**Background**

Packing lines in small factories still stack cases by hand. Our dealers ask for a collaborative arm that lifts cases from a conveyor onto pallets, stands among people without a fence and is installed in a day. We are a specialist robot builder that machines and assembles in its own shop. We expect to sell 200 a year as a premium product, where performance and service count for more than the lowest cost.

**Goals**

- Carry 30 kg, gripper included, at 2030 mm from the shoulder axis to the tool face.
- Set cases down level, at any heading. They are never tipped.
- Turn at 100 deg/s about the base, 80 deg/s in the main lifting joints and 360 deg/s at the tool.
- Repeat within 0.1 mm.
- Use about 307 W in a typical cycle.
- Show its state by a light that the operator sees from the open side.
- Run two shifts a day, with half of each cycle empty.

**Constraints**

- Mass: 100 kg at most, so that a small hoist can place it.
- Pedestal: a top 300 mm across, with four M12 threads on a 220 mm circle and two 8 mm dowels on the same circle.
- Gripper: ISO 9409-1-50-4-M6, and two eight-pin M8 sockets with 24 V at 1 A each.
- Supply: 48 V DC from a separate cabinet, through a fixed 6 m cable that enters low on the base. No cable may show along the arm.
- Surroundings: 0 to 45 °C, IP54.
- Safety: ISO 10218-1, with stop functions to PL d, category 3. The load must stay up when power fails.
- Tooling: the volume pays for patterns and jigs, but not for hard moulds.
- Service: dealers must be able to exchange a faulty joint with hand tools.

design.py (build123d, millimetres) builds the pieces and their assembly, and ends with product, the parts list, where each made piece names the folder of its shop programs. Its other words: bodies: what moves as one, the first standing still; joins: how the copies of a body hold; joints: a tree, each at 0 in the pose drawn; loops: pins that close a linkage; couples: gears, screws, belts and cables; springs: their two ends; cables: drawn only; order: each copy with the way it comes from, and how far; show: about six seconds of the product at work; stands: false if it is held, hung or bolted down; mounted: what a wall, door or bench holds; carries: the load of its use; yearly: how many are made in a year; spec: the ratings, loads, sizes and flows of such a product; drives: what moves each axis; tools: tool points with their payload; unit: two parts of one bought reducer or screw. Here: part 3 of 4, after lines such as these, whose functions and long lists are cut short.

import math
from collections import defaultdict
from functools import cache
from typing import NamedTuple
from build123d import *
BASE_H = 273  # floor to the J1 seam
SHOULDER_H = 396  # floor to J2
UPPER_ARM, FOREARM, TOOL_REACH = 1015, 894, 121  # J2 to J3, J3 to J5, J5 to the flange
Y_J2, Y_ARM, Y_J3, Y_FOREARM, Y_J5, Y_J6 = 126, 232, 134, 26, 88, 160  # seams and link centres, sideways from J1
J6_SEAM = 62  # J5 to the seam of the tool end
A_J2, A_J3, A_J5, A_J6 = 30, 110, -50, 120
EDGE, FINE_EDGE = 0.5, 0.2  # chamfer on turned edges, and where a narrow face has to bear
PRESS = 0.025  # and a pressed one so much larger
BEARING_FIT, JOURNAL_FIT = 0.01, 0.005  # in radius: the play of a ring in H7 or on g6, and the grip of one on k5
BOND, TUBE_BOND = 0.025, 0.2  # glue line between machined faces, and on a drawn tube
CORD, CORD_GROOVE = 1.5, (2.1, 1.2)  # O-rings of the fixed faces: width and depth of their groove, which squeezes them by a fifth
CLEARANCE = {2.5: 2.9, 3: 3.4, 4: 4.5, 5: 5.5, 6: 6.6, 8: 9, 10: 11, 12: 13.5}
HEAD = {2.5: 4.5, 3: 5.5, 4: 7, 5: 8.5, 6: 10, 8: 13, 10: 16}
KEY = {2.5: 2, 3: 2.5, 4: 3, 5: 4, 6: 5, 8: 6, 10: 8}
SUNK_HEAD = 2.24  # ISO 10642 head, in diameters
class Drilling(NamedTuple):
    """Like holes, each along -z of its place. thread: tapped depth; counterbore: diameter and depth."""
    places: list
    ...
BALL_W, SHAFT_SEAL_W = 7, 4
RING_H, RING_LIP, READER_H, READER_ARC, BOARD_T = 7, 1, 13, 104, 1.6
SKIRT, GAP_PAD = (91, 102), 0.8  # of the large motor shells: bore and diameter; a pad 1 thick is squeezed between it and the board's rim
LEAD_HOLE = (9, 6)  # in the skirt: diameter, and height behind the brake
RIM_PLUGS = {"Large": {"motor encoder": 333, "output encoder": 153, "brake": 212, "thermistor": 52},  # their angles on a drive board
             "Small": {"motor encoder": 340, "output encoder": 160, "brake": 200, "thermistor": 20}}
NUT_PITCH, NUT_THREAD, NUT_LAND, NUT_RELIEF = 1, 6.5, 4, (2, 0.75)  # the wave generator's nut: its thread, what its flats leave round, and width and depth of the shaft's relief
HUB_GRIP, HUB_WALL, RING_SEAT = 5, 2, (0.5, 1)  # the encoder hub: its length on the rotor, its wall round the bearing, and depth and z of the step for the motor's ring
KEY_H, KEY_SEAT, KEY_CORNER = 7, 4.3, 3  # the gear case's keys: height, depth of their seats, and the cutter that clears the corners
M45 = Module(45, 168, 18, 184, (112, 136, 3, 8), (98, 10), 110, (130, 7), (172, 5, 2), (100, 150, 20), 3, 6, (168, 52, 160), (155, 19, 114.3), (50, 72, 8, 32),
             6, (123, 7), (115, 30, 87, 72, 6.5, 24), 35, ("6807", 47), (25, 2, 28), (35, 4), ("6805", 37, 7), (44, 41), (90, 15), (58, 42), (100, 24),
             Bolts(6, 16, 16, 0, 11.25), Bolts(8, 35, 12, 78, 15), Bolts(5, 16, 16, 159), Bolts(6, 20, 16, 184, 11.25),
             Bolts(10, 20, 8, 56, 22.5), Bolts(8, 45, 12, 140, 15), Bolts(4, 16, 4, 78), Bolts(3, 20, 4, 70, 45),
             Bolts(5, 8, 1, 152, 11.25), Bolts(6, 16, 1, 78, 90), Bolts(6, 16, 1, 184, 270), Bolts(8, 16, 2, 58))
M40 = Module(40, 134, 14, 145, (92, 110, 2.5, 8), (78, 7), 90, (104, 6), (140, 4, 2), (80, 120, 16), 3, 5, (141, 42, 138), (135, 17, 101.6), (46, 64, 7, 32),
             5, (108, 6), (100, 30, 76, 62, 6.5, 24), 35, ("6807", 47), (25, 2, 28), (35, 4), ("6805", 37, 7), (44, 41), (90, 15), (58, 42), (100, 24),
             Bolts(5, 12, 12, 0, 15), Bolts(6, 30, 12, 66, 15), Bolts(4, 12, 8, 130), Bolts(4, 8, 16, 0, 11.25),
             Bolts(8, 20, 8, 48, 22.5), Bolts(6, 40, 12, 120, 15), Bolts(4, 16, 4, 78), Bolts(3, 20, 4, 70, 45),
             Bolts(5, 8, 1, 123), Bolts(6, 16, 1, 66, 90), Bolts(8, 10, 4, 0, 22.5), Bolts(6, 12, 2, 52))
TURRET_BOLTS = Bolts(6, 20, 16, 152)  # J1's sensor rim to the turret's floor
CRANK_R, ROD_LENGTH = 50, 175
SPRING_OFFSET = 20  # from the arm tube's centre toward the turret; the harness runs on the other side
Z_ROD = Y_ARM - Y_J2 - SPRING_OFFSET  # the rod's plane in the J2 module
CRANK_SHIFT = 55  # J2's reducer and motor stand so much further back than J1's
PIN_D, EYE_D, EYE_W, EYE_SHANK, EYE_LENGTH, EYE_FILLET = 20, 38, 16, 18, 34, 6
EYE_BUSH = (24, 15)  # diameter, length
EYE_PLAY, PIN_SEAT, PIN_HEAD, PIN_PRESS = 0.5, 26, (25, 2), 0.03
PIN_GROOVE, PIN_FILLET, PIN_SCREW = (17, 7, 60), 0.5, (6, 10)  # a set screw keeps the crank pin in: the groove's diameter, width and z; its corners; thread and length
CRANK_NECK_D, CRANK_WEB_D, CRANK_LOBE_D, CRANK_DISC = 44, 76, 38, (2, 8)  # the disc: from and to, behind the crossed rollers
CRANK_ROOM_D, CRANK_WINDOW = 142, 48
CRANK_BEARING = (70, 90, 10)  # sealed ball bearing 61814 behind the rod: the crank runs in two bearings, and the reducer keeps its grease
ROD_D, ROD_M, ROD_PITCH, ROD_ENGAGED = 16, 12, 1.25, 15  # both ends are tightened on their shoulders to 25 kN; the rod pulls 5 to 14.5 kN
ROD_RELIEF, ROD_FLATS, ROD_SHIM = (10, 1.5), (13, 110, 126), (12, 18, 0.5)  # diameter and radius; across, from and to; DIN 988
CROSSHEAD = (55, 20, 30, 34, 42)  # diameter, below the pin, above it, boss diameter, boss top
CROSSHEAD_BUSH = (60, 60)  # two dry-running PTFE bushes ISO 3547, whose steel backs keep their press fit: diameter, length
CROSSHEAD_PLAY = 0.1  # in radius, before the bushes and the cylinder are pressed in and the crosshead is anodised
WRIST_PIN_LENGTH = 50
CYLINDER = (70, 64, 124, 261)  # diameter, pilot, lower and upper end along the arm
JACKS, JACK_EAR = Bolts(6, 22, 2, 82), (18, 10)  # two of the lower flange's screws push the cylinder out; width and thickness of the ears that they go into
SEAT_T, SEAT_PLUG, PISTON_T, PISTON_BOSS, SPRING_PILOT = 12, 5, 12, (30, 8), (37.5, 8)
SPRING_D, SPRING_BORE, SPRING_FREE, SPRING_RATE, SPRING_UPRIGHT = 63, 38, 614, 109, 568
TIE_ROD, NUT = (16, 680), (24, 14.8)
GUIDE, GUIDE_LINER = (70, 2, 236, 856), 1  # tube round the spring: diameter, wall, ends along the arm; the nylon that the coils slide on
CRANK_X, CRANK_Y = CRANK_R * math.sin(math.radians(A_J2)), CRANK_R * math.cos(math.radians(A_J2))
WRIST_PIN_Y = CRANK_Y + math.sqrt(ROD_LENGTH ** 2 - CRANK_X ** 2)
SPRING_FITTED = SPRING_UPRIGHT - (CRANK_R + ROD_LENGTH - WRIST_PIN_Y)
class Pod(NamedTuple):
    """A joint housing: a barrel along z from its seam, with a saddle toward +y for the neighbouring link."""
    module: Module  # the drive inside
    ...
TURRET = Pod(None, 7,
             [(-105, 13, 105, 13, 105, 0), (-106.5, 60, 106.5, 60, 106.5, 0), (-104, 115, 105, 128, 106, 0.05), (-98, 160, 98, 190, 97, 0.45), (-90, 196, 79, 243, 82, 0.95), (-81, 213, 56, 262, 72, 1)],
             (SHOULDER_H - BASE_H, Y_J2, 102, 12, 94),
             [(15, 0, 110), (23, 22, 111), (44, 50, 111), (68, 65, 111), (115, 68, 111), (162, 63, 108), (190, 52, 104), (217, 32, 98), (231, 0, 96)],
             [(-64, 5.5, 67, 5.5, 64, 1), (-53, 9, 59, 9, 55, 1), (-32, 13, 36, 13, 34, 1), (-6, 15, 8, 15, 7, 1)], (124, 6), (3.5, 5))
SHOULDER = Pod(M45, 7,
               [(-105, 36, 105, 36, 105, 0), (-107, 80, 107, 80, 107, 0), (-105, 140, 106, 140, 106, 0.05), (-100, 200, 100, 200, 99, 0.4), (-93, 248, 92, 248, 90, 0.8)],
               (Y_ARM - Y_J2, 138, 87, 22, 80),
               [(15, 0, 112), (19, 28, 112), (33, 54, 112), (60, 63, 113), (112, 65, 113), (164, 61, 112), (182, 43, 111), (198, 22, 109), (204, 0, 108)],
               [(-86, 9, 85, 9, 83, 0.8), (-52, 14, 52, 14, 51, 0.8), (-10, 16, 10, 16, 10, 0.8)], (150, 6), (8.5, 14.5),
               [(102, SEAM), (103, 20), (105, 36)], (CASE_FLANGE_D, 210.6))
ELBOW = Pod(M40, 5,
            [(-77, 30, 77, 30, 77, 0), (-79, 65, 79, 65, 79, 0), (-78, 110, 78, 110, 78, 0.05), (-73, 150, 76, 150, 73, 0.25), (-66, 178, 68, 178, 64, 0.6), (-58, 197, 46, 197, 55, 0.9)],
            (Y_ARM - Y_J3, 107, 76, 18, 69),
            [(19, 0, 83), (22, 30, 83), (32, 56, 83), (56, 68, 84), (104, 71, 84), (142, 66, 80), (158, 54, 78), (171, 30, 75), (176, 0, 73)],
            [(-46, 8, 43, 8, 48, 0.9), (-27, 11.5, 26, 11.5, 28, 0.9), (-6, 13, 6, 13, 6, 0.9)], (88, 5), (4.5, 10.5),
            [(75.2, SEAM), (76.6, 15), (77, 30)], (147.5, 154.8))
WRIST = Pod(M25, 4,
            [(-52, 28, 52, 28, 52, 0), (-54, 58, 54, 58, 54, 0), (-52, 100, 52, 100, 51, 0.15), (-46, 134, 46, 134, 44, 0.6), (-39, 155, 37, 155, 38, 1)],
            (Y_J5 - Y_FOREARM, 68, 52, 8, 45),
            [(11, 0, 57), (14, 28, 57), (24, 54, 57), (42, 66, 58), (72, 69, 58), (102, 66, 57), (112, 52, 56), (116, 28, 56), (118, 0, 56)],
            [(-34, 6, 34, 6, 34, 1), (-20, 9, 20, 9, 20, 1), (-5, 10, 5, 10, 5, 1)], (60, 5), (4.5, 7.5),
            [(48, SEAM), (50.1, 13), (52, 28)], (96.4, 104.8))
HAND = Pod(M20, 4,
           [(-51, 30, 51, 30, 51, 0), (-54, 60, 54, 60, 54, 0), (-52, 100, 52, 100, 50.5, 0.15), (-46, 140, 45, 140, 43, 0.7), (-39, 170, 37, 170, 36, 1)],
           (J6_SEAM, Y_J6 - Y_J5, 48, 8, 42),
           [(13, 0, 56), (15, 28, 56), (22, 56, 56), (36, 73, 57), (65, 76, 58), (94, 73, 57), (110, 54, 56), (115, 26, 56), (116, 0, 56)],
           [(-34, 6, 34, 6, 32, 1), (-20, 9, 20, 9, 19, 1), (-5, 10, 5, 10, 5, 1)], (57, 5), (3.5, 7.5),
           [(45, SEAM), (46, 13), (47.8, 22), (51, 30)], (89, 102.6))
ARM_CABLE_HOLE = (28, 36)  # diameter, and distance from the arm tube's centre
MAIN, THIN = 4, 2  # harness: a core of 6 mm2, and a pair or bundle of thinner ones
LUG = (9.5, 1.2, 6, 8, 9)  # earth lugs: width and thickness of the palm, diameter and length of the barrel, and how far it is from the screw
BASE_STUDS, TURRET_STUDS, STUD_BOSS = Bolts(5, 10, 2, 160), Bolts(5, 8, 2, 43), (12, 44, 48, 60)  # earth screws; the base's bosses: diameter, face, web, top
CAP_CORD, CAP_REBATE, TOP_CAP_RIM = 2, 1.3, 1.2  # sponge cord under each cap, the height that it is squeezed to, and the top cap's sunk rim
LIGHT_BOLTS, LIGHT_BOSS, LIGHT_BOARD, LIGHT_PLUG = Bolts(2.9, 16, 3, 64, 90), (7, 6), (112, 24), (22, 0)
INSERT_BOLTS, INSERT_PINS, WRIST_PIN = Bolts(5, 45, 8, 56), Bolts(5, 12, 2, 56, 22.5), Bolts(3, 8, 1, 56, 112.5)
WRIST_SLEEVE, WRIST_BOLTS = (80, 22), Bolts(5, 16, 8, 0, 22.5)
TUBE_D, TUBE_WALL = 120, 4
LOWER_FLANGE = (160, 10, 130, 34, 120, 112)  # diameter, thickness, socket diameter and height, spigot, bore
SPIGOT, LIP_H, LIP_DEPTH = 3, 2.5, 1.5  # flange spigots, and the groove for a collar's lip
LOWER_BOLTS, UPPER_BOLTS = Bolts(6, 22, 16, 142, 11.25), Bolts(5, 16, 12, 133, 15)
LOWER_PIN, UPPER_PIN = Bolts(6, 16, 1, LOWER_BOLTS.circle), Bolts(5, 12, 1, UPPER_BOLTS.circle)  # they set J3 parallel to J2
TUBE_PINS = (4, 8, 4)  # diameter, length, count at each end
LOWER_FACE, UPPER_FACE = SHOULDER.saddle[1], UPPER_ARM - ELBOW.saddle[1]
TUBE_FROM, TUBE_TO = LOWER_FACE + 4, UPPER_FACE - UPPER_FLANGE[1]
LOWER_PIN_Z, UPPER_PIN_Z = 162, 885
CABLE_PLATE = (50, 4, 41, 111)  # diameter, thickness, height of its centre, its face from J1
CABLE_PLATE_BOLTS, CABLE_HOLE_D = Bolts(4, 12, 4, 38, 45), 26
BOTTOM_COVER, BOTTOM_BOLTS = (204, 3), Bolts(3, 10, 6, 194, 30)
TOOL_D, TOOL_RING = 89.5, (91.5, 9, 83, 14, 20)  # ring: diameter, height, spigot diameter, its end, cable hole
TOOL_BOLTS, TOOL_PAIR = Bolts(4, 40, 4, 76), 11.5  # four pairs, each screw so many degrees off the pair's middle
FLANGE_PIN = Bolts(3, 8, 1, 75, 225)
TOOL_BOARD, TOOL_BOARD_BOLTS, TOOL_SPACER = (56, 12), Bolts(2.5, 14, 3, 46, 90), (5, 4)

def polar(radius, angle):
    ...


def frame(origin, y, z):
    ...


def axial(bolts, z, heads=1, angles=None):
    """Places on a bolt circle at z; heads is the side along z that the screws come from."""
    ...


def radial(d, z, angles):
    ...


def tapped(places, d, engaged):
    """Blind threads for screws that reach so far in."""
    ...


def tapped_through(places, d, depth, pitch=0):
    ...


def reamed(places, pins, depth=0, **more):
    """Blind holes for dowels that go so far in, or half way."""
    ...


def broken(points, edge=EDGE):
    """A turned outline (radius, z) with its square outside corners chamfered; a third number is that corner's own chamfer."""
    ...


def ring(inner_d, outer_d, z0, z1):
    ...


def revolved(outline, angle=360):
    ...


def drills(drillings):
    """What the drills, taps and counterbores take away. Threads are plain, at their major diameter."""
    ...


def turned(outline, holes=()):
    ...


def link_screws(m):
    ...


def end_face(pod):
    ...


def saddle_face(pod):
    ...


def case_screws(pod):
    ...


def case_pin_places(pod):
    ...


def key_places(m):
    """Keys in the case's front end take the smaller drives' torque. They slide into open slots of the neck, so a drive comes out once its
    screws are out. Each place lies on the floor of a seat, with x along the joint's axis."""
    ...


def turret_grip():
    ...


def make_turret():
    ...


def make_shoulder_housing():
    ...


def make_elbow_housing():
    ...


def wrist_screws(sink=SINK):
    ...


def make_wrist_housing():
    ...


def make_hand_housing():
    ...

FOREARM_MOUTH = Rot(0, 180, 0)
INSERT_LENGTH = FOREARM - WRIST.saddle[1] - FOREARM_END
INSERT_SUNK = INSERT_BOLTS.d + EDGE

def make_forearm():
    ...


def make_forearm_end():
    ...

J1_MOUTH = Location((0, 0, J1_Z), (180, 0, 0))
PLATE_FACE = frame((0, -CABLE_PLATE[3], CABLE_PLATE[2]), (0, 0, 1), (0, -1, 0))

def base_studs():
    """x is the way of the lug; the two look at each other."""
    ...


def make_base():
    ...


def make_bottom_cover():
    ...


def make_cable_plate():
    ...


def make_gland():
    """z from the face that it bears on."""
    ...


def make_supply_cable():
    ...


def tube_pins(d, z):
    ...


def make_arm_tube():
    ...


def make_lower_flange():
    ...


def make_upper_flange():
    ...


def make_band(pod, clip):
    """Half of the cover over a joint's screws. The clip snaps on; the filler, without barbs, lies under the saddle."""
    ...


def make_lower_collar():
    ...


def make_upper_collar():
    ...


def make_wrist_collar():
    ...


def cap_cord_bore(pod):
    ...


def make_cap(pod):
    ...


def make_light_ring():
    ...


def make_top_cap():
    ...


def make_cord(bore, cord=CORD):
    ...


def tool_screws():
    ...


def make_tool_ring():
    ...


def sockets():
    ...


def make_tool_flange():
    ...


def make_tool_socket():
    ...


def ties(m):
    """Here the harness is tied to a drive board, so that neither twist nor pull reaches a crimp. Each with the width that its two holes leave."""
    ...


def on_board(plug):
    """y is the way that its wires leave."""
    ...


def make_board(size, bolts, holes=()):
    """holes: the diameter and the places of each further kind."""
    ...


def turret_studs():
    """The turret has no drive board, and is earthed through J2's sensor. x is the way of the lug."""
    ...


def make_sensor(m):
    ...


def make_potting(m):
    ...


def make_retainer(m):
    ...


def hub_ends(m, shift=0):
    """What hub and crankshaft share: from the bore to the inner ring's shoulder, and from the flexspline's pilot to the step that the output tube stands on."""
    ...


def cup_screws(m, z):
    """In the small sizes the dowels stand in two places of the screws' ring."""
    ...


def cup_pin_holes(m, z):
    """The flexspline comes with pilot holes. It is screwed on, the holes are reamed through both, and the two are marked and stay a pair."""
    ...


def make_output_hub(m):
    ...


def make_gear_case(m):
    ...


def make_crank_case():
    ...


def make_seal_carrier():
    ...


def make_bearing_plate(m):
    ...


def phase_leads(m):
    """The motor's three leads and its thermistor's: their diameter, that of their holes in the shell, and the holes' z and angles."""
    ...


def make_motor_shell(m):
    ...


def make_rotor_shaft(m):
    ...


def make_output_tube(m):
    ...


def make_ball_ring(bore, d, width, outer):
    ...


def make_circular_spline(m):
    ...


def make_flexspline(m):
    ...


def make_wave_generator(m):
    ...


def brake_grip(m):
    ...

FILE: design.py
def make_read_head(m, output):
    """A curved board with its sensor, on two posts that also carry the drive board."""
    bolts, post = m.board_bolts, m.board_bolts.d + 2.5
    track = m.rings[1] / 2 - 2.5 if output else m.rings[0] / 2 - 2.5
    outer, z = bolts.circle / 2 + post / 2 + 1, RING_H + 1.6
    with BuildPart() as head:
        add(Rot(0, 0, -READER_ARC / 2) * revolved(ring(2 * track - 5, 2 * outer, z, z + BOARD_T), READER_ARC))
        with Locations((track, 0, z)):
            Box(4, 6, 1.3, align=(Align.CENTER, Align.CENTER, Align.MAX))
        with Locations(Rot(0, 0, RIM_PLUGS[m.grade]["motor encoder"]) * Pos(outer - 3, 0, z)):
            Box(4, 8, 2 * (z - LEAD_HOLE[1]), align=(Align.CENTER, Align.CENTER, Align.MAX))  # its socket
        with Locations(*axial(bolts, 0, angles=[-bolts.start, bolts.start])):
            add(revolved(ring(0, post, 0, READER_H)))
            Hole((bolts.d + 0.3) / 2)
    return head.part


def make_gauge_bridge(m):
    """A shear gauge on each spoke. They make two bridges, one for each safety channel and on its supply, on a flexible ring that carries their amplifiers."""
    inner, outer, spoke, count = m.windows
    with BuildPart() as bridge:
        with BuildSketch():
            Circle(inner / 2 - 0.5)
            Circle(m.recess[0] / 2 + 1, mode=Mode.SUBTRACT)
            with PolarLocations(inner / 2 - 1, count):
                Rectangle((outer - inner) / 2, spoke - 0.3, align=(Align.MIN, Align.CENTER))
        extrude(amount=-0.6)
    return bridge.part


# ================================================================ gravity compensator
def crankshaft():
    """The turned blank: output hub, disc and web, neck, and the journal that takes the flexspline."""
    m = M45
    (front, rear), start, cup = hub_ends(m, CRANK_SHIFT), m.z_bearing + m.pilot, m.z_cup + CRANK_SHIFT
    disc, cheek, lobe = m.z_shoulder + CRANK_DISC[0], Z_ROD - EYE_W / 2 - EYE_PLAY, CRANK_R + CRANK_LOBE_D / 2
    flange, journal, shoulder = Z_ROD + EYE_W / 2 + 1, CRANK_BEARING[0] / 2 + JOURNAL_FIT, cup - CRANK_BEARING[2]
    outline = [*front, (m.neck_d / 2, disc), (lobe + EDGE, disc), (lobe + EDGE, cheek, 0), (CRANK_NECK_D / 2, cheek), (CRANK_NECK_D / 2, flange), (m.cup[1] / 2, flange, 0),
               (m.cup[1] / 2, shoulder, 0), (journal, shoulder), (journal, cup), *rear]
    return broken(outline), [tapped(axial(m.hub_bolts, start, -1), m.hub_bolts.d, m.hub_bolts.length + m.recess[1] - start), reamed(axial(m.hub_pin, start, -1), m.hub_pin),
                             tapped_through(cup_screws(m, cup), m.cup_bolts.d, cup - flange), cup_pin_holes(m, cup),
                             Drilling([Pos(0, CRANK_R, cheek)], PIN_D - 2 * PIN_PRESS, PIN_SEAT + 1, reamed=True, point=180),
                             tapped_through(radial(2 * lobe, PIN_GROOVE[2], [90]), PIN_SCREW[0], (CRANK_LOBE_D - PIN_D) / 2 + EDGE)]


def crank_web():
    """From and to along z, and the angle at which the pear's flanks touch its two circles."""
    return M45.z_shoulder + CRANK_DISC[1], Z_ROD - EYE_W / 2 - EYE_PLAY, math.degrees(math.asin((CRANK_WEB_D - CRANK_LOBE_D) / 2 / CRANK_R))


def make_crankshaft():
    web, cheek, lean = crank_web()
    (x0, y0), (x1, y1) = polar(CRANK_WEB_D / 2, lean), polar(CRANK_LOBE_D / 2, lean)
    with BuildPart() as crank:
        add(turned(*crankshaft()))
        with BuildSketch(Plane.XY.offset(web - EDGE)):  # the web is milled to a pear
            Circle(CRANK_ROOM_D / 2)
            with BuildLine():
                Line((x0, y0), (x1, CRANK_R + y1))
                ThreePointArc((x1, CRANK_R + y1), (0, CRANK_R + CRANK_LOBE_D / 2), (-x1, CRANK_R + y1))
                Line((-x1, CRANK_R + y1), (-x0, y0))
                ThreePointArc((-x0, y0), (0, -CRANK_WEB_D / 2), (x0, y0))
            make_face(mode=Mode.SUBTRACT)
        extrude(amount=cheek - web + EDGE, mode=Mode.SUBTRACT)
    return crank.part


def crank_pin():
    """z from the rod's plane. The eye's bush runs on it, so the press fit comes off its hole."""
    top, r, (groove_d, width, z) = EYE_W / 2 + EYE_PLAY, PIN_D / 2, PIN_GROOVE
    low, high = z - Z_ROD - width / 2, z - Z_ROD + width / 2
    return broken([(0, -top - PIN_SEAT), (r, -top - PIN_SEAT, 1), (r, low, 0), (groove_d / 2, low), (groove_d / 2, high), (r, high, 0), (r, top), (PIN_HEAD[0] / 2, top),
                   (PIN_HEAD[0] / 2, top + PIN_HEAD[1]), (0, top + PIN_HEAD[1])]), []


def make_crank_pin():
    with BuildPart() as pin:
        add(turned(*crank_pin()))
        fillet(pin.edges().filter_by(GeomType.CIRCLE).filter_by(lambda edge: abs(edge.radius - PIN_GROOVE[0] / 2) < 0.01), PIN_FILLET)
    return pin.part


def eye_holes():
    return [Drilling([frame((0, EYE_LENGTH, 0), (0, 0, 1), (0, 1, 0))], ROD_M, ROD_ENGAGED + 4, thread=ROD_ENGAGED + 2, countersink=ROD_M + 1, point=180, pitch=ROD_PITCH)]


def make_rod_eye():
    with BuildPart() as eye:
        with BuildSketch(Plane.XY.offset(-EYE_W / 2)) as outline:
            Circle(EYE_D / 2)
            Rectangle(EYE_SHANK, EYE_LENGTH, align=(Align.CENTER, Align.MIN))
            fillet(outline.vertices().filter_by_position(Axis.Y, 5, EYE_LENGTH - 5), EYE_FILLET)
            Circle(EYE_BUSH[0] / 2, mode=Mode.SUBTRACT)
        extrude(amount=EYE_W)
        add(drills(eye_holes()), mode=Mode.SUBTRACT)
    return eye.part


def make_eye_bush():
    d, length = EYE_BUSH
    return turned(broken(ring(PIN_D + 0.08, d + 2 * PRESS, -length / 2, length / 2), 0.3))


def rod_shoulders():
    """z from the crank pin. The shim at the small end is picked so that both eyes lie in one plane when they are tight."""
    return EYE_LENGTH, ROD_LENGTH - EYE_LENGTH - ROD_SHIM[2]


def make_connecting_rod():
    (low, high), (neck, radius), (across, start, end) = rod_shoulders(), ROD_RELIEF, ROD_FLATS
    with BuildPart() as rod:
        add(revolved(broken(ring(0, ROD_D, low, high), FINE_EDGE)))
        for shoulder, way in ((low, -1), (high, 1)):  # a stud at each end, with a round relief
            r, tip, centre = ROD_M / 2, shoulder + way * ROD_ENGAGED, neck / 2 + radius
            runout = shoulder + way * (radius + math.sqrt(radius ** 2 - (centre - r) ** 2))
            with BuildSketch(Plane.XZ):
                with BuildLine():
                    ThreePointArc((centre, shoulder), (neck / 2, shoulder + way * radius), (r, runout))
                    Polyline((r, runout), (r, tip - way), (r - 1, tip), (0, tip), (0, shoulder), (centre, shoulder))
                make_face()
            revolve(axis=Axis.Z)
        with PolarLocations(across / 2, 2, 0), Locations((0, 0, start)):  # flats for a spanner
            Box(ROD_D, ROD_D, end - start, align=(Align.MIN, Align.CENTER, Align.MIN), mode=Mode.SUBTRACT)
    return rod.part


def crosshead():
    """z along the arm from the wrist pin, which lies along y."""
    d, below, above, boss_d, top = CROSSHEAD
    r = d / 2 - CROSSHEAD_PLAY
    return broken([(0, -below), (r, -below), (r, above), (boss_d / 2, above), (boss_d / 2, top), (0, top)], 1), [
        tapped_through([Pos(0, 0, top)], TIE_ROD[0], top - EYE_D / 2 - 2), Drilling(radial(d, 0, [90]), PIN_D - 2 * PRESS, d, True, reamed=True)]


def make_crosshead():
    with BuildPart() as head:
        add(turned(*crosshead()))
        with Locations((0, 0, EYE_D / 2 + 2)):
            Box(2 * CROSSHEAD[0], EYE_W + 2 * EYE_PLAY, 2 * CROSSHEAD[0], align=(Align.CENTER, Align.CENTER, Align.MAX), mode=Mode.SUBTRACT)
    return head.part


def spring_cylinder():
    (d, pilot, low, top), (guide_d, wall, guide, _) = CYLINDER, GUIDE
    seat, bore, spigot = LOWER_FACE - SPIGOT - EDGE, CROSSHEAD_BUSH[0] / 2, guide_d / 2 - wall - TUBE_BOND
    return broken([(bore, low), (pilot / 2 + PRESS, low), (pilot / 2 + PRESS, seat), (d / 2, seat), (d / 2, guide), (spigot, guide), (spigot, top), (bore, top)]), []


def make_spring_cylinder():
    seat, (width, thick) = LOWER_FACE - SPIGOT - EDGE, JACK_EAR
    with BuildPart() as cylinder:
        add(turned(*spring_cylinder()))
        with BuildSketch(Plane.XY.offset(seat)):  # two ears widen the shoulder
            SlotOverall(JACKS.circle + width, width)
            Circle((CYLINDER[0] + CYLINDER[1]) / 4, mode=Mode.SUBTRACT)
        extrude(amount=thick)
        add(drills([tapped_through(axial(JACKS, seat + thick), JACKS.d, thick)]), mode=Mode.SUBTRACT)
    return cylinder.part


def spring_seat():
    """z from the cylinder's upper end. The crosshead's boss rises into its recess."""
    bore, plug, (pilot, height) = TIE_ROD[0] / 2 + 1, CROSSHEAD_BUSH[0] / 2 + PRESS, SPRING_PILOT
    r, recess, ceiling = GUIDE[0] / 2 - GUIDE[1] - 0.25, CROSSHEAD[3] / 2 + 1, CRANK_R + ROD_LENGTH + CROSSHEAD[4] + 1 - CYLINDER[3]
    return broken([(recess, -SEAT_PLUG), (plug, -SEAT_PLUG), (plug, 0), (r, 0), (r, SEAT_T), (pilot / 2, SEAT_T), (pilot / 2, SEAT_T + height, 1.5), (bore, SEAT_T + height),
                   (bore, ceiling), (recess, ceiling)]), []


def make_spring_seat():
    return turned(*spring_seat())


def spring_piston():
    """z from the spring's upper end. With the arm upright its boss stands out of the guide, so that spanners reach both nuts."""
    bore, r, (pilot, height), (boss_d, boss) = TIE_ROD[0] / 2 + 0.25, GUIDE[0] / 2 - GUIDE[1] - GUIDE_LINER - 0.25, SPRING_PILOT, PISTON_BOSS
    return broken([(bore, -height), (pilot / 2, -height, 1.5), (pilot / 2, 0), (r, 0), (r, PISTON_T), (boss_d / 2, PISTON_T), (boss_d / 2, PISTON_T + boss), (bore, PISTON_T + boss)]), []


def make_spring_piston():
    return turned(*spring_piston())


def make_spring():
    return turned(ring(SPRING_BORE, SPRING_D, 0, SPRING_FITTED))


def spring_guide():
    d, wall, low, top = GUIDE
    return ring(d - 2 * wall, d, low, top), []


def make_spring_guide():
    return turned(*spring_guide())


def make_guide_liner():
    d, wall, _, top = GUIDE
    return make_sleeve(d - 2 * wall - 2 * GUIDE_LINER, d - 2 * wall - 2 * BOND, top - CYLINDER[3] - SEAT_T)


# ================================================================ standard parts
def hexagon_socket(across, top, depth):
    with BuildPart() as socket:
        with BuildSketch(Plane.XY.offset(top)):
            RegularPolygon(across / 2, 6, major_radius=False)
        extrude(amount=-depth)
    return socket.part


def shank(d, length):
    return [(0, -length), (0.4 * d, -length), (d / 2, 0.1 * d - length)]


@cache
def make_cap_screw(d, length):  # ISO 4762
    r = HEAD[d] / 2
    with BuildPart() as screw:
        add(revolved([*shank(d, length), (d / 2, 0), (r, 0), (r, 0.9 * d), (r - 0.1 * d, d), (0, d)]))
        add(hexagon_socket(KEY[d], d, 0.55 * d), mode=Mode.SUBTRACT)
    return screw.part


@cache
def make_sunk_screw(d, length):  # ISO 10642
    r = SUNK_HEAD * d / 2
    with BuildPart() as screw:
        add(revolved([*shank(d, length), (d / 2, d / 2 - r), (r, 0), (0, 0)]))
        add(hexagon_socket({3: 2, 4: 2.5, 5: 3, 6: 4}[d], 0, 0.44 * d), mode=Mode.SUBTRACT)
    return screw.part


def make_button_screw(d, length):  # ISO 7380
    with BuildPart() as screw:
        add(revolved([*shank(d, length), (d / 2, 0), (0.95 * d, 0), (0.95 * d, 0.08 * d), (0.86 * d, 0.22 * d), (0.39 * d, 0.55 * d), (0, 0.55 * d)]))
        add(hexagon_socket(2.5, 0.55 * d, 0.33 * d), mode=Mode.SUBTRACT)
    return screw.part


def make_tapping_screw(d, length):
    return turned([(0, -length), (0.1 * d, -length), (d / 2, 0.8 * d - length), (d / 2, 0), (0.95 * d, 0), (0.95 * d, 0.48 * d), (0.62 * d, 0.83 * d), (0, 0.83 * d)])


def make_set_screw(d, length):  # ISO 4026
    with BuildPart() as screw:
        add(revolved([(0, -length), (d / 3, -length), (d / 2, d / 6 - length), (d / 2, 0), (0, 0)]))
        add(hexagon_socket(d / 2, 0, d / 2), mode=Mode.SUBTRACT)
    return screw.part


def make_nut():  # ISO 4032
    with BuildPart() as nut:
        add(hexagon_socket(NUT[0], NUT[1], NUT[1]))
        Hole(TIE_ROD[0] / 2)
    return nut.part


def make_pin(d, length):  # ISO 2338, or ISO 8734 if hardened
    return turned(broken(ring(0, d, 0, length), d / 10))


def make_key(width, length):  # DIN 6885 B
    with BuildPart() as key:
        Box(length, width, KEY_H, align=(Align.MIN, Align.CENTER, Align.MIN))
        chamfer(key.edges(), 0.3)
    return key.part


def lug_barrel(upright):
    """Its closed end; the core leaves along z."""
    _, t, d, _, reach = LUG
    return Pos(reach, 0, t) if upright else Pos(reach, 0, d / 2) * Rot(0, 90, 0)


def make_lug(upright):  # DIN 46234, straight or bent up
    width, t, d, length, reach = LUG
    with BuildPart() as lug:
        with BuildSketch():
            Circle(width / 2)
            Rectangle(reach + d / 2, d, align=(Align.MIN, Align.CENTER))
            Circle(CLEARANCE[BASE_STUDS.d] / 2, mode=Mode.SUBTRACT)
        extrude(amount=t)
        add(lug_barrel(upright) * revolved(ring(0, d - 0.2, 0, length)))
        add(lug_barrel(upright) * revolved(ring(0, MAIN, 0, length)), mode=Mode.SUBTRACT)
    return lug.part


def make_threaded_rod(d, length):
    return turned([*shank(d, length), (d / 2, 0), (0, 0)])


def make_sleeve(bore, d, length):
    return turned(ring(bore, d, 0, length))


# ================================================================ frames of the links
UP = Pos(0, 0, SHOULDER_H) * Rot(0, A_J2, 0)
FORE = UP * Pos(0, 0, UPPER_ARM) * Rot(0, A_J3, 0)
WRIST_AXES = FORE * Pos(0, 0, FOREARM) * Rot(0, A_J5, 0)
TURRET_AT = Pos(0, 0, BASE_H)
GLAND_AT = PLATE_FACE * Pos(0, 0, -CABLE_PLATE[1]) * Rot(180, 0, 0)
SHOULDER_AT = UP * frame((0, Y_J2, 0), (0, 0, 1), (0, 1, 0))
ARM_AT = UP * Pos(0, Y_ARM, 0)
ELBOW_AT = UP * frame((0, Y_J3, UPPER_ARM), (0, 0, -1), (0, 1, 0))
FOREARM_AT = FORE * frame((0, Y_J3, 0), (0, 0, 1), (0, -1, 0))
WRIST_AT = FORE * frame((0, Y_J5, FOREARM), (0, 0, -1), (0, -1, 0))
HAND_AT = WRIST_AXES * frame((0, Y_J6, J6_SEAM), (0, -1, 0), (0, 0, -1))
TOOL_AT = HAND_AT * Rot(0, 0, A_J6)
SPRING_AT = ARM_AT * Pos(0, -SPRING_OFFSET, 0)
ROD_AT = SPRING_AT * Pos(-CRANK_X, 0, CRANK_Y) * Rot(0, math.degrees(math.asin(CRANK_X / ROD_LENGTH)), 0)
LIGHT_AT = TURRET_AT * end_face(TURRET)
LIGHT_BOARD_AT = LIGHT_AT * Pos(0, 0, -LIGHT_BOSS[1] - BOARD_T)
TOOL_GROMMET_AT = TOOL_AT * Pos(0, 0, -TOOL_RING[3]) * Rot(0, 180, 0)
TOOL_BOARD_AT = TOOL_AT * Pos(0, 0, -TOOL_RING[3] - TOOL_SPACER[1]) * Rot(0, 180, 0)


class Joint(NamedTuple):
    name: str
    pod: Pod  # whose mouth the drive sits in; the base has the shoulder's
    fixed: Location  # the drive's housing side
    turning: Location  # its output side
    housing: str  # their bodies
    output: str
    axis: tuple
    limits: tuple
    speed: float
    ratio: float
    rated: float  # N m
    peak: float
    shift: float = 0

    module = property(lambda j: j.pod.module)
    rear = property(lambda j: j.fixed * Pos(0, 0, j.shift))
    rotor = property(lambda j: f"{j.name} rotor")
    grade = property(lambda j: j.module.grade)
    brake = property(lambda j: "Medium" if j.module is M40 else j.grade)  # as large as J2's, but weaker, to spare J3's reducer


# Rated: the motor's torque x the ratio x 0.75, or the reducer's rating at 2000 rpm if that is less. Peak: the reducer's limit for starting and stopping.
# Stretched out with 30 kg, J2 carries 980 N m. The compensator leaves its drive about 505 at most in any pose, and J3's has 381; speeding up
# at 1 rad/s2 adds 240 and 85. Without a pause their motors give 620 and 540 N m, and their reducers allow an average of 819 and 586.
# J2's rated and peak torque are those of its drive alone.
# J1's crossed rollers (33 kN, static 51) bear 17 kN at full reach and 27 at J2's peak; over a palletizing cycle, half of it empty, they last 10 million turns.
J1 = Joint("J1", SHOULDER, J1_MOUTH, J1_MOUTH, "base", "turret", (0, 0, 1), (-360, 360), 100, 160, 523, 1147)
J2 = Joint("J2", SHOULDER, SHOULDER_AT, TURRET_AT * saddle_face(TURRET), "upper arm", "turret", (0, 1, 0), (-125 - A_J2, 125 - A_J2), 80, 160, 523, 1147, CRANK_SHIFT)
J3 = Joint("J3", ELBOW, ELBOW_AT, FOREARM_AT * FOREARM_MOUTH, "upper arm", "forearm", (0, 1, 0), (-160 - A_J3, 160 - A_J3), 80, 160, 382, 841)

J5 = Joint("J5", WRIST, WRIST_AT, HAND_AT * saddle_face(HAND), "forearm", "hand", (0, 1, 0), (-360 - A_J5, 360 - A_J5), 200, 100, 86, 204)
J6 = Joint("J6", HAND, HAND_AT, TOOL_AT, "hand", "tool", (1, 0, 0), (-360, 360), 360, 80, 36, 96)
JOINTS = (J1, J2, J3, J5, J6)

# ================================================================ copies, joins and order of assembly
PLACES, BODIES, JOINS, NAMED = defaultdict(list), defaultdict(list), [], {}
FRONT, REAR = (0, 0, -1), (0, 0, 1)


def point(place, *at):
    return [round(v, 3) for v in (place * Pos(*at or (0, 0, 0))).position]


def heading(place, way):
    return [round(v, 6) for v in ((place * Pos(*way)).position - place.position).normalized()]


def put(piece, body, *places):
    """Sets copies of a piece on a body, and gives their names."""
    names = [f"{piece}-{len(PLACES[piece]) + k + 1}" for k in range(len(places))]
    PLACES[piece] += places
    BODIES[body] += names
    return names


def join(how, ones, other):
    JOINS.extend([one, other[0], how] for one in ones)
    return ones


def first(names):
    return {"put": names}


def step(names, place, way, travel):
    return {"put": names, "from": heading(place, way), "travel": travel}


def group(name, steps, place, way, travel):
    return [{"group": name, "steps": steps}, step([f"@{name}"], place, way, travel)]


def screws(kind, bolts, body, place, places, travel):
    """Screws that come from one side go in at one step, radial ones each at its own."""
    names = put(f"{kind} screw M{bolts.d}x{bolts.length}", body, *[place * p for p in places])
    steps = [step([name], place * p, REAR, travel) for name, p in zip(names, places)]
    return [{**steps[0], "put": names}] if all(s["from"] == steps[0]["from"] for s in steps) else steps


def dowels(pins, body, place, places, seat, kind="Dowel"):
    """Pressed half way into their seat."""
    names = join("press", put(f"{kind} {pins.d}x{pins.length}", body, *[place * p * Pos(0, 0, -pins.length / 2) for p in places]), seat)
    return [step([name], place * p, REAR, 30) for name, p in zip(names, places)]


def earth_studs(piece, studs, body, place, places):
    return [step(put(piece, body, *[place * p for p in places]), place * places[0], REAR, 20), *screws("Cap", studs, body, place, [p * Pos(0, 0, LUG[1]) for p in places], 30)]


def lip_seal(piece, j, z, seat):
    """With its back at z, and its lip toward the reducer's grease in front of it."""
    return join("press", put(piece, j.rotor if seat[0] in BODIES[j.rotor] else j.housing, j.rear * Pos(0, 0, z) * Rot(180, 0, 0)), seat)


def collar(piece, body, place, seat):
    return [step(join("snap", put(piece, body, place * Rot(0, 0, a)), seat), place * Rot(0, 0, a), (1, 0, 0), 130) for a in (0, 180)]


def band(piece, j, seat):
    """The filler goes on opposite the saddle and is turned under it; the clip closes the ring."""
    filler = step(put(f"{piece} band filler", j.housing, j.fixed), j.fixed, (0, -1, 0), 130)
    return [{**filler, "turn": {"at": point(j.fixed), "axis": j.axis, "angle": 180}}, step(join("snap", put(f"{piece} band", j.housing, j.fixed * Rot(0, 0, -90)), seat), j.fixed, (0, -1, 0), 130)]


def end_cap(piece, pod, body, place, housing):
    at = place * end_face(pod)
    return [step(put(f"{piece} seal", body, at * Pos(0, 0, CAP_REBATE / 2)), at, REAR, 20), step(join("snap", put(piece, body, at), housing), at, REAR, 30)]


def o_ring(piece, body, place, z):
    """Laid into its groove, in the face at z that looks along -z."""
    return step(put(piece, body, place * Pos(0, 0, z + CORD_GROOVE[1] / 2)), place, FRONT, 10)


def grommet(piece, body, place, wall):
    return step(join("press", put(piece, body, place), wall), place, REAR, 20)


def ball_bearing(j, z, shaft):
    at = j.rear * Pos(0, 0, z)
    return join("press", put(f"{j.grade} bearing inner ring", j.rotor, at), shaft) + put(f"{j.grade} bearing outer ring", j.housing, at)


def output_side(j):
    """Case, hub or crankshaft, crossed-roller bearing, retainer and seal."""
    m, far = j.module, j.module.z_board + j.shift + 20
    case = NAMED[j.name, "case"] = put("Crank case" if j.shift else f"Gear case {m.size}", j.housing, j.fixed)
    hub = put("Crankshaft" if j.shift else f"Output hub {m.size}", j.output, j.turning)
    tube = NAMED[j.name, "tube"] = join("glue", put(f"Output tube {m.size}", j.output, j.turning * Pos(0, 0, j.shift)), hub)
    rollers = put(f"Roller bearing {m.size} inner ring", j.output, j.turning) + put(f"Roller bearing {m.size} outer ring", j.housing, j.fixed)
    holder = put(f"Retainer {m.size}", j.housing, j.fixed)
    seal = join("press", put(f"Output seal {m.size}", j.housing, j.fixed * Pos(0, 0, m.z_retainer)), holder)
    output = [first(hub), *dowels(m.hub_pin, j.output, j.turning, axial(m.hub_pin, m.z_bearing + m.pilot, -1), hub),
              *dowels(m.cup_pins, j.output, j.turning, axial(m.cup_pins, m.z_cup + j.shift), hub, "Hardened dowel"), step(tube, j.fixed, REAR, 30),
              step(put(f"Bearing shim {m.size}", j.output, j.turning * Pos(0, 0, m.z_shoulder)), j.fixed, FRONT, 40), step(rollers, j.fixed, FRONT, 40)]
    keys = [] if m.case_bolts.circle else [step(join("press", put("Case key", j.housing, j.fixed * p), case), j.fixed * p, REAR, 20) for p in key_places(m)]
    steps = [first(case), *keys, *group(f"{j.name} output", output, j.fixed, FRONT, far), step(holder, j.fixed, FRONT, 30),
             *screws("Sunk", m.retainer_bolts, j.housing, j.fixed, axial(m.retainer_bolts, m.z_retainer, -1), 30), step(seal, j.fixed, FRONT, 30)]
    return steps + crank(j, case, hub, far) if j.shift else steps


def crank(j, case, shaft, far):
    """The rod's eye, the crank pin with its set screw, and the rear bearing."""
    eye_at, bearing_z = ROD_AT * frame((0, 0, 0), (0, 0, 1), (0, 1, 0)), Pos(0, 0, j.module.z_cup + j.shift - CRANK_BEARING[2])
    screw_at = j.turning * radial(2 * (CRANK_R + PIN_SCREW[1]) + PIN_GROOVE[0], PIN_GROOVE[2], [90])[0]
    eye = put("Rod eye", "rod", eye_at)
    bush = join("press", put("Eye bush", "rod", eye_at), eye)
    pin = join("press", put("Crank pin", j.output, j.turning * Pos(0, CRANK_R, Z_ROD)), shaft)
    carrier = join("press", put("Seal carrier", j.housing, j.fixed), case)
    bearing = join("press", put("Crank bearing inner ring", j.output, j.turning * bearing_z), shaft) + put("Crank bearing outer ring", j.housing, j.fixed * bearing_z)
    return [*group("crank eye", [first(eye), step(bush, eye_at, REAR, 30)], ROD_AT, REAR, 100), step(pin, j.fixed, REAR, far),
            step(put("Crank pin screw", j.output, screw_at), screw_at, REAR, 30), step(carrier, j.fixed, REAR, far), step(bearing, j.fixed, REAR, far)]


def motor_and_brake(j):
    """They are built apart from the reducer, so that an anvil bears on the shaft's front end while the encoder hub is pressed on, and no bearing takes that force."""
    m, at, far = j.module, j.rear, j.module.z_board
    shaft, back = put(f"Rotor shaft {m.size}", j.rotor, at), at * Pos(0, 0, m.z_brake)
    magnets = NAMED[j.name, "rotor"] = join("glue", put(f"Motor rotor {m.size}", j.rotor, at), shaft)
    wave = NAMED[j.name, "wave"] = join("press", put(f"Wave generator {m.size}", j.rotor, at), shaft)
    nut, plate = put(f"{j.grade} wave generator nut", j.rotor, at * Pos(0, 0, m.z_spline)), put(f"Bearing plate {m.size}", j.housing, at)
    tube_seal, seal = lip_seal(f"{j.grade} tube seal", j, m.z_spline - NUT_THREAD, nut), lip_seal(f"{j.grade} shaft seal", j, m.z_plate + SHAFT_SEAL_W, plate)
    shell = put(f"Motor shell {m.size}", j.housing, at)
    stator = NAMED[j.name, "stator"] = join("glue", put(f"Motor stator {m.size}", j.housing, at), shell)
    windings = put(f"Motor windings {m.size}", j.housing, at)
    rotor = [first(shaft), step(magnets, at, FRONT, far), step(ball_bearing(j, m.z_plate + SHAFT_SEAL_W + EDGE, shaft), at, FRONT, 60),
             step(ball_bearing(j, m.z_wall, shaft), at, REAR, 60), step(plate, at, FRONT, 60), step(seal, at, FRONT, 60), step(wave, at, FRONT, 40), step(nut, at, FRONT, 20)]
    sleeves = [grommet(f"{j.grade} lead bush", j.housing, at * p, shell) for p in radial(m.shell[0], *phase_leads(m)[2:])]
    brake = put(f"{j.brake} brake", j.housing, back) + join("glue", put(f"{j.brake} brake disc", j.rotor, back), shaft)
    hub = NAMED[j.name, "encoder hub"] = join("press", put(f"{j.grade} encoder hub", j.rotor, at * Pos(0, 0, m.z_rings)), shaft)
    return [*rotor, *group(f"{j.name} stator", [first(shell), step(stator + windings, at, FRONT, 70), *sleeves], at, REAR, far), step(brake, at, REAR, 40),
            *screws("Cap", m.brake_bolts, j.housing, back, axial(m.brake_bolts, brake_grip(m)), 40), step(hub, at, REAR, 30), step(tube_seal, at, FRONT, 20)]


def reducer_and_motor(j):
    m, at, far = j.module, j.rear, j.module.z_board
    cup = NAMED[j.name, "flexspline"] = put(f"Flexspline {m.size}", j.output, j.turning * Pos(0, 0, j.shift))
    spline = put(f"Circular spline {m.size}", j.housing, at)
    return [step(cup, at, REAR, far), *screws("Cap", m.cup_bolts, j.output, j.turning * Pos(0, 0, j.shift), cup_screws(m, m.z_cup + m.cup[2]), far), step(spline, at, REAR, far),
            *group(f"{j.name} motor", motor_and_brake(j), at, REAR, far), *screws("Cap", m.spline_bolts, j.housing, at, axial(m.spline_bolts, m.z_shell + m.shell[1]), far)]


def encoders_and_board(j):
    m, at, hub = j.module, j.rear, NAMED[j.name, "encoder hub"]
    rings, seat = at * Pos(0, 0, m.z_rings), at * Pos(0, 0, m.z_hub + HUB_GRIP)
    bearing = join("glue", put(f"{j.grade} tube bearing outer ring", j.rotor, seat), hub) + put(f"{j.grade} tube bearing inner ring", j.output, seat)
    motor_ring = join("glue", put(f"{j.grade} motor encoder ring", j.rotor, rings), hub)
    output_ring = join("glue", put(f"{j.grade} output encoder ring", j.output, rings), NAMED[j.name, "tube"])
    heads = put(f"{j.grade} motor encoder head", j.housing, rings) + put(f"{j.grade} output encoder head", j.housing, rings * Rot(0, 0, 180))
    board = NAMED[j.name, "board"] = put(f"{j.grade} drive board", j.housing, at * Pos(0, 0, m.z_board))
    pad = [step(put("Gap pad", j.housing, at * Pos(0, 0, m.z_board - GAP_PAD)), at, REAR, 20)] if m.large else []
    return [step(bearing, at, REAR, 20), step(motor_ring, at, REAR, 20), step(output_ring, at, REAR, 20), step(heads, at, REAR, 30), *pad, step(board, at, REAR, 20),
            *screws("Cap", m.board_bolts, j.housing, at, axial(m.board_bolts, m.z_board + BOARD_T), 40)]


def torque_sensor(j):
    m = j.module
    disc = put(f"Torque sensor {m.size}", j.output, j.turning)
    return [first(disc), *dowels(m.link_pin, j.output, j.turning, axial(m.link_pin, 0, -1), disc), step(join("glue", put(f"Gauge bridge {m.size}", j.output, j.turning), disc), j.fixed, FRONT, 10),
            {"put": join("glue", put(f"Sensor potting {m.size}", j.output, j.turning), disc), "in_place": "poured"}]


def hub_screws(j, travel):
    return screws("Cap", j.module.hub_bolts, j.output, j.turning, axial(j.module.hub_bolts, j.module.recess[1], -1), travel)


def drive(j, housing):
    """A drive is built and run in on the bench, then dowelled or keyed and screwed into its housing. J1's sensor comes with the turret."""
    m = j.module
    steps = output_side(j) + reducer_and_motor(j) + encoders_and_board(j)
    steps.append(step(join("glue", put(f"{j.name} cable liner", j.output, j.turning), NAMED[j.name, "tube"]), j.fixed, REAR, m.z_board + j.shift + 20))
    steps.append(grommet(f"{j.grade} board grommet", j.housing, j.rear * Pos(0, 0, m.z_board + BOARD_T), NAMED[j.name, "board"]))
    if j is not J1:
        steps += group(f"{j.name} sensor", torque_sensor(j), j.fixed, FRONT, 40) + hub_screws(j, 60)
    if j is J2:
        steps += earth_studs("Upright earth lug", TURRET_STUDS, j.output, j.turning, turret_studs())
    flanged = bool(m.case_bolts.circle)
    return [*group(f"{j.name} drive", steps, j.fixed, FRONT, m.z_board + j.shift + 30), *(dowels(m.case_pins, j.housing, j.fixed, case_pin_places(j.pod), housing) if flanged else []),
            *screws("Cap" if flanged else "Sunk", m.case_bolts, j.housing, j.fixed, case_screws(j.pod), 60)]


def tied(j, piece, *names):
    places = [j.rear * Pos(0, 0, j.module.z_board) * on_board(ties(j.module)[name][0]) for name in names]
    return [{"put": join("tie", put(piece, j.housing, place), NAMED[j.name, "board"]), "in_place": "tied"} for place in places]


def harness_ties():
    """They are drawn tight once the harness is threaded, through the openings of the caps."""
    return [*tied(J2, "Wide cable tie", "heavy"), *tied(J2, "Flat cable tie", "onward"), *tied(J3, "Cable tie", "onward"), *tied(J5, "Cable tie", "link", "onward"),
            *tied(J6, "Cable tie", "link"), *tied(J6, "Flat cable tie", "onward")]


def slide_ring_on(j):
    return step(put("Base slide ring" if j is J1 else f"Slide ring {j.module.size}", j.output, j.turning), j.fixed, REAR, 30)


def sleeve_screws(j):
    return screws("Sunk", j.module.link_bolts, j.output, j.turning, link_screws(j.module), 40)


def base_and_turret():
    base, turret = put("Base", "base", Location()), put("Turret", "turret", TURRET_AT)
    plate = put("Cable plate", "base", PLATE_FACE)
    gland = put("Cable gland", "base", GLAND_AT)
    on_turret = [first(turret), *group("J1 sensor", torque_sensor(J1), J1_MOUTH, REAR, 40), *screws("Cap", TURRET_BOLTS, "turret", J1_MOUTH, axial(TURRET_BOLTS, turret_grip()), 50),
                 slide_ring_on(J1), slide_ring_on(J2)]
    entry = [first(plate), o_ring("Cable plate seal", "base", PLATE_FACE, -CABLE_PLATE[1]), step(gland, GLAND_AT, REAR, 30),
             step(join("clamp", put("Supply cable", "base", GLAND_AT), gland), GLAND_AT, FRONT, 40)]
    steps = [first(base), *drive(J1, base), *group("cable entry", entry, PLATE_FACE, REAR, 40), *screws("Button", CABLE_PLATE_BOLTS, "base", PLATE_FACE, axial(CABLE_PLATE_BOLTS, -1), 30),
             *earth_studs("Earth lug", BASE_STUDS, "base", Location(), base_studs()), *tied(J1, "Wide cable tie", "heavy"), *tied(J1, "Flat cable tie", "onward"),
             o_ring("Bottom seal", "base", Location(), BOTTOM_COVER[1] + EDGE), step(put("Bottom cover", "base", Pos(0, 0, EDGE)), Location(), FRONT, 20),
             *screws("Sunk", BOTTOM_BOLTS, "base", Location(), axial(BOTTOM_BOLTS, EDGE, -1), 30), *group("turret", on_turret, J1_MOUTH, FRONT, 40),
             *hub_screws(J1, 320)]  # through the opening for the light
    NAMED["turret"] = turret
    return steps


def compensator(housing):
    """The rod is tightened in the crank's eye before the cylinder goes on. With the arm upright the nuts start on the free spring, and draw it down."""
    eye_at, pin_at = ROD_AT * frame((0, 0, ROD_LENGTH), (0, 0, -1), (0, 1, 0)), SPRING_AT * Pos(0, 0, WRIST_PIN_Y)
    eye, head = put("Rod eye", "rod", eye_at), put("Crosshead", "slider", pin_at)
    pin = join("press", put("Wrist pin", "slider", pin_at * frame((0, -WRIST_PIN_LENGTH / 2, 0), (0, 0, 1), (0, 1, 0))), head)
    rod = [first(eye), step(join("press", put("Eye bush", "rod", eye_at), eye), eye_at, REAR, 30), step(put("Rod shim", "rod", ROD_AT * Pos(0, 0, rod_shoulders()[1])), ROD_AT, FRONT, 10),
           step(put("Connecting rod", "rod", ROD_AT), ROD_AT, FRONT, 30), step(head, pin_at, REAR, 60), step(pin, pin_at, (0, 1, 0), 70)]
    cylinder = join("press", put("Spring cylinder", "upper arm", SPRING_AT), housing)
    bushes = [step(join("press", put("Crosshead bush", "upper arm", SPRING_AT * Pos(0, 0, CYLINDER[2] + k * CROSSHEAD_BUSH[1])), cylinder), SPRING_AT, way, 90) for k, way in enumerate((FRONT, REAR))]
    guide, seat_z = join("glue", put("Spring guide", "upper arm", SPRING_AT), cylinder), CYLINDER[3] + SEAT_T
    liner = join("glue", put("Guide liner", "upper arm", SPRING_AT * Pos(0, 0, seat_z)), guide)
    piston_at = SPRING_AT * Pos(0, 0, seat_z + SPRING_FITTED)
    return [*group("connecting rod", rod, ROD_AT, REAR, 140), *group("cylinder", [first(cylinder), *bushes], SPRING_AT, REAR, 180),
            step(join("press", put("Spring seat", "upper arm", SPRING_AT * Pos(0, 0, CYLINDER[3])), cylinder), SPRING_AT, REAR, 30),
            step(join("glue", put("Tie rod", "slider", pin_at * Pos(0, 0, EYE_D / 2 + 3 + TIE_ROD[1])), head), SPRING_AT, REAR, 80),  # screwed in, with thread locker for the glue
            *group("guide", [first(guide), step(liner, SPRING_AT, REAR, 600)], SPRING_AT, REAR, 700),
            step(put("Spring", "upper arm", SPRING_AT * Pos(0, 0, seat_z)), SPRING_AT, REAR, 660), step(put("Spring piston", "slider", piston_at), SPRING_AT, REAR, 110),
            *[step(put("Spring nut", "slider", piston_at * Pos(0, 0, PISTON_T + PISTON_BOSS[1] + k * NUT[1])), SPRING_AT, REAR, 100) for k in range(2)]]


def upper_arm():
    """Each flange is screwed to its housing while a straight driver reaches it; then the tube is bonded and pinned between them."""
    arm = "upper arm"
    shoulder, elbow = put("Shoulder housing", arm, SHOULDER_AT), put("Elbow housing", arm, ELBOW_AT)
    tube = put("Arm tube", arm, ARM_AT)
    lower, upper = join("glue", put("Lower flange", arm, ARM_AT), tube), join("glue", put("Upper flange", arm, ARM_AT), tube)
    lower_pins, upper_pins = ([step(join("glue", put("Tube pin", arm, ARM_AT * p * Pos(0, 0, -TUBE_PINS[1])), outer), ARM_AT * p, REAR, 30) for p in tube_pins(d, z)]
                              for d, z, outer in ((LOWER_FLANGE[2], LOWER_PIN_Z, lower), (TUBE_D, UPPER_PIN_Z, tube)))
    NAMED["shoulder"], NAMED["elbow"] = shoulder, elbow
    return [*group("shoulder", [first(shoulder), *drive(J2, shoulder)], SHOULDER_AT, REAR, 40), *sleeve_screws(J2), *band("Shoulder", J2, NAMED["J2", "case"]),
            grommet("Arm grommet", arm, ARM_AT * Pos(0, ARM_CABLE_HOLE[1], LOWER_FACE - SPIGOT - EDGE), shoulder), *dowels(LOWER_PIN, arm, ARM_AT, axial(LOWER_PIN, LOWER_FACE), shoulder),
            step(lower, ARM_AT, REAR, 30), *screws("Cap", LOWER_BOLTS, arm, ARM_AT, axial(LOWER_BOLTS, LOWER_FACE + LOWER_FLANGE[1]), 50), *compensator(shoulder),
            step(tube, ARM_AT, REAR, 810), *lower_pins, *collar("Lower collar", arm, ARM_AT, lower),
            *group("elbow", [first(elbow), *drive(J3, elbow), *dowels(UPPER_PIN, arm, ARM_AT, axial(UPPER_PIN, UPPER_FACE, -1), elbow), step(upper, ARM_AT, FRONT, 30),
                             *screws("Cap", UPPER_BOLTS, arm, ARM_AT, axial(UPPER_BOLTS, TUBE_TO, -1), 60)], ARM_AT, REAR, 70),
            *upper_pins, *collar("Upper collar", arm, ARM_AT, upper)]


def forearm_and_wrist():
    forearm, wrist, hand = put("Forearm", "forearm", FOREARM_AT), put("Wrist housing", "forearm", WRIST_AT), put("Hand housing", "hand", HAND_AT)
    socket = WRIST_AT * saddle_face(WRIST)
    end = put("Forearm end", "forearm", socket)
    link = [first(forearm), *dowels(INSERT_PINS, "forearm", socket, axial(INSERT_PINS, INSERT_LENGTH, -1), forearm), step(end, socket, FRONT, 30),
            *screws("Cap", INSERT_BOLTS, "forearm", socket, axial(INSERT_BOLTS, INSERT_SUNK, -1), 60), *dowels(WRIST_PIN, "forearm", socket, axial(WRIST_PIN, 0, -1), end), slide_ring_on(J3)]
    NAMED["wrist"], NAMED["hand"] = wrist, hand
    return [*group("forearm", link, ELBOW_AT, FRONT, 40), *sleeve_screws(J3), *band("Elbow", J3, NAMED["elbow"]),
            *group("wrist", [first(wrist), *drive(J5, wrist), grommet("Wrist grommet", "forearm", socket, wrist)], socket, FRONT, 50),
            *screws("Sunk", WRIST_BOLTS, "forearm", socket, wrist_screws(), 40),
            *collar("Wrist collar", "forearm", FORE * Pos(0, Y_FOREARM, 0), wrist),
            *group("hand", [first(hand), slide_ring_on(J5), *drive(J6, hand)], WRIST_AT, FRONT, 30), *sleeve_screws(J5), *band("Wrist", J5, wrist)]


def tool_end():
    holder, under = put("Tool ring", "tool", TOOL_AT), -TOOL_RING[3] - TOOL_SPACER[1]
    steps = [first(holder), slide_ring_on(J6), grommet("Tool grommet", "tool", TOOL_GROMMET_AT, holder), *dowels(FLANGE_PIN, "tool", TOOL_AT, axial(FLANGE_PIN, -TOOL_RING[3], -1), holder),
             step(put("Tool board spacer", "tool", *[TOOL_AT * p for p in axial(TOOL_BOARD_BOLTS, under)]), TOOL_AT, FRONT, 10),
             step(put("Tool board", "tool", TOOL_BOARD_AT), TOOL_AT, FRONT, 10), *screws("Cap", TOOL_BOARD_BOLTS, "tool", TOOL_AT, axial(TOOL_BOARD_BOLTS, under - BOARD_T, -1), 30),
             o_ring("Tool seal", "tool", TOOL_AT, -TOOL_RING[3]), step(put("Tool flange", "tool", TOOL_AT), TOOL_AT, FRONT, 30), *screws("Cap", TOOL_BOLTS, "tool", TOOL_AT, tool_screws(), 60),
             *[step(put("Tool socket", "tool", TOOL_AT * p), TOOL_AT * p, REAR, 30) for p in sockets()]]
    return [*group("tool end", steps, TOOL_AT, FRONT, 30), *sleeve_screws(J6), *band("Hand", J6, NAMED["hand"])]


def caps():
    lens = join("snap", put("Light ring", "turret", LIGHT_AT), NAMED["turret"])
    light = [first(lens), step(join("glue", put("Top cap", "turret", LIGHT_AT), lens), LIGHT_AT, REAR, 30),  # bedded in silicone
             step(put("Light board", "turret", LIGHT_BOARD_AT), LIGHT_AT, FRONT, 20),
             step(put("Light board screw", "turret", *[LIGHT_BOARD_AT * p for p in axial(LIGHT_BOLTS, 0, -1)]), LIGHT_AT, FRONT, 20)]
    return [step(put("Light ring seal", "turret", LIGHT_AT * Pos(0, 0, CAP_REBATE / 2)), LIGHT_AT, REAR, 20), *group("light", light, LIGHT_AT, REAR, 30),
            *end_cap("Shoulder cap", SHOULDER, "upper arm", SHOULDER_AT, NAMED["shoulder"]), *end_cap("Elbow cap", ELBOW, "upper arm", ELBOW_AT, NAMED["elbow"]),
            *end_cap("Wrist cap", WRIST, "forearm", WRIST_AT, NAMED["wrist"]), *end_cap("Hand cap", HAND, "hand", HAND_AT, NAMED["hand"])]


ORDER = base_and_turret() + upper_arm() + forearm_and_wrist() + tool_end() + harness_ties() + caps()


def copies(piece, shape):
    return [place * shape for place in PLACES[piece]]


if __name__ == "__main__":
    assembly = Compound(children=[
        *copies("Base", make_base()),  # Base
        *copies("Turret", make_turret()),  # Turret
        *copies("Shoulder housing", make_shoulder_housing()),  # Shoulder housing
        *copies("Elbow housing", make_elbow_housing()),  # Elbow housing
        *copies("Wrist housing", make_wrist_housing()),  # Wrist housing
        *copies("Hand housing", make_hand_housing()),  # Hand housing
        *copies("Forearm", make_forearm()),  # Forearm
        *copies("Forearm end", make_forearm_end()),  # Forearm end
        *copies("Arm tube", make_arm_tube()),  # Arm tube
        *copies("Lower flange", make_lower_flange()),  # Lower flange
        *copies("Upper flange", make_upper_flange()),  # Upper flange
        *copies("Tube pin", make_pin(*TUBE_PINS[:2])),  # Tube pin
        *copies("Cable plate", make_cable_plate()),  # Cable plate
        *copies("Cable gland", make_gland()),  # Cable gland
        *copies("Supply cable", make_supply_cable()),  # Supply cable
        *copies("Earth lug", make_lug(upright=False)),  # Earth lug
        *copies("Upright earth lug", make_lug(upright=True)),  # Upright earth lug
        *copies("Bottom cover", make_bottom_cover()),  # Bottom cover
        *copies("Lower collar", make_lower_collar()),  # Lower collar
        *copies("Upper collar", make_upper_collar()),  # Upper collar
        *copies("Wrist collar", make_wrist_collar()),  # Wrist collar
        *copies("Light ring", make_light_ring()),  # Light ring
        *copies("Top cap", make_top_cap()),  # Top cap
        *copies("Light ring seal", make_cord(cap_cord_bore(TURRET), CAP_CORD)),  # Light ring seal
        *copies("Light board", make_board(LIGHT_BOARD, LIGHT_BOLTS)),  # Light board
        *copies("Light board screw", make_tapping_screw(*LIGHT_BOLTS[:2])),  # Light board screw
        *copies("Tool ring", make_tool_ring()),  # Tool ring
        *copies("Tool flange", make_tool_flange()),  # Tool flange
        *copies("Tool socket", make_tool_socket()),  # Tool socket
        *copies("Tool board", make_board(TOOL_BOARD, TOOL_BOARD_BOLTS)),  # Tool board
        *copies("Tool board spacer", make_sleeve(TOOL_BOARD_BOLTS.d + 0.2, *TOOL_SPACER)),  # Tool board spacer
        *copies("Crank case", make_crank_case()),  # Crank case
        *copies("Crankshaft", make_crankshaft()),  # Crankshaft
        *copies("Crank pin", make_crank_pin()),  # Crank pin
        *copies("Seal carrier", make_seal_carrier()),  # Seal carrier
        *copies("Crank pin screw", make_set_screw(*PIN_SCREW)),  # Crank pin screw
        *copies("Crank bearing inner ring", make_ball_ring(*CRANK_BEARING, outer=False)),  # Crank bearing inner ring
        *copies("Crank bearing outer ring", make_ball_ring(*CRANK_BEARING, outer=True)),  # Crank bearing outer ring
        *copies("Rod eye", make_rod_eye()),  # Rod eye
        *copies("Eye bush", make_eye_bush()),  # Eye bush
        *copies("Connecting rod", make_connecting_rod()),  # Connecting rod

        *copies("Rod shim", make_sleeve(*ROD_SHIM)),  # Rod shim
        *copies("Crosshead", make_crosshead()),  # Crosshead
        *copies("Crosshead bush", make_sleeve(CROSSHEAD[0] + 0.06, CROSSHEAD_BUSH[0] + 0.08, CROSSHEAD_BUSH[1])),  # Crosshead bush
        *copies("Wrist pin", make_pin(PIN_D, WRIST_PIN_LENGTH)),  # Wrist pin
        *copies("Spring cylinder", make_spring_cylinder()),  # Spring cylinder
        *copies("Spring seat", make_spring_seat()),  # Spring seat
        *copies("Tie rod", make_threaded_rod(*TIE_ROD)),  # Tie rod
        *copies("Spring guide", make_spring_guide()),  # Spring guide
        *copies("Guide liner", make_guide_liner()),  # Guide liner
        *copies("Spring", make_spring()),  # Spring
        *copies("Spring piston", make_spring_piston()),  # Spring piston
        *copies("Spring nut", make_nut()),  # Spring nut
        *copies("Shoulder band", make_band(SHOULDER, clip=True)),  # Shoulder band
        *copies("Shoulder band filler", make_band(SHOULDER, clip=False)),  # Shoulder band filler
        *copies("Shoulder cap", make_cap(SHOULDER)),  # Shoulder cap
        *copies("Shoulder cap seal", make_cord(cap_cord_bore(SHOULDER), CAP_CORD)),  # Shoulder cap seal
        *copies("Elbow band", make_band(ELBOW, clip=True)),  # Elbow band
        *copies("Elbow band filler", make_band(ELBOW, clip=False)),  # Elbow band filler
        *copies("Elbow cap", make_cap(ELBOW)),  # Elbow cap
        *copies("Elbow cap seal", make_cord(cap_cord_bore(ELBOW), CAP_CORD)),  # Elbow cap seal
        *copies("Wrist band", make_band(WRIST, clip=True)),  # Wrist band
        *copies("Wrist band filler", make_band(WRIST, clip=False)),  # Wrist band filler
        *copies("Wrist cap", make_cap(WRIST)),  # Wrist cap
        *copies("Wrist cap seal", make_cord(cap_cord_bore(WRIST), CAP_CORD)),  # Wrist cap seal
        *copies("Hand band", make_band(HAND, clip=True)),  # Hand band
        *copies("Hand band filler", make_band(HAND, clip=False)),  # Hand band filler
        *copies("Hand cap", make_cap(HAND)),  # Hand cap
        *copies("Hand cap seal", make_cord(cap_cord_bore(HAND), CAP_CORD)),  # Hand cap seal
        *copies("Torque sensor 45", make_sensor(M45)),  # Torque sensor 45
        *copies("Gauge bridge 45", make_gauge_bridge(M45)),  # Gauge bridge 45
        *copies("Sensor potting 45", make_potting(M45)),  # Sensor potting 45
        *copies("Retainer 45", make_retainer(M45)),  # Retainer 45
        *copies("Output hub 45", make_output_hub(M45)),  # Output hub 45
        *copies("Output tube 45", make_output_tube(M45)),  # Output tube 45
        *copies("Gear case 45", make_gear_case(M45)),  # Gear case 45
        *copies("Flexspline 45", make_flexspline(M45)),  # Flexspline 45
        *copies("Circular spline 45", make_circular_spline(M45)),  # Circular spline 45
        *copies("Wave generator 45", make_wave_generator(M45)),  # Wave generator 45
        *copies("Bearing plate 45", make_bearing_plate(M45)),  # Bearing plate 45
        *copies("Rotor shaft 45", make_rotor_shaft(M45)),  # Rotor shaft 45
        *copies("Motor shell 45", make_motor_shell(M45)),  # Motor shell 45
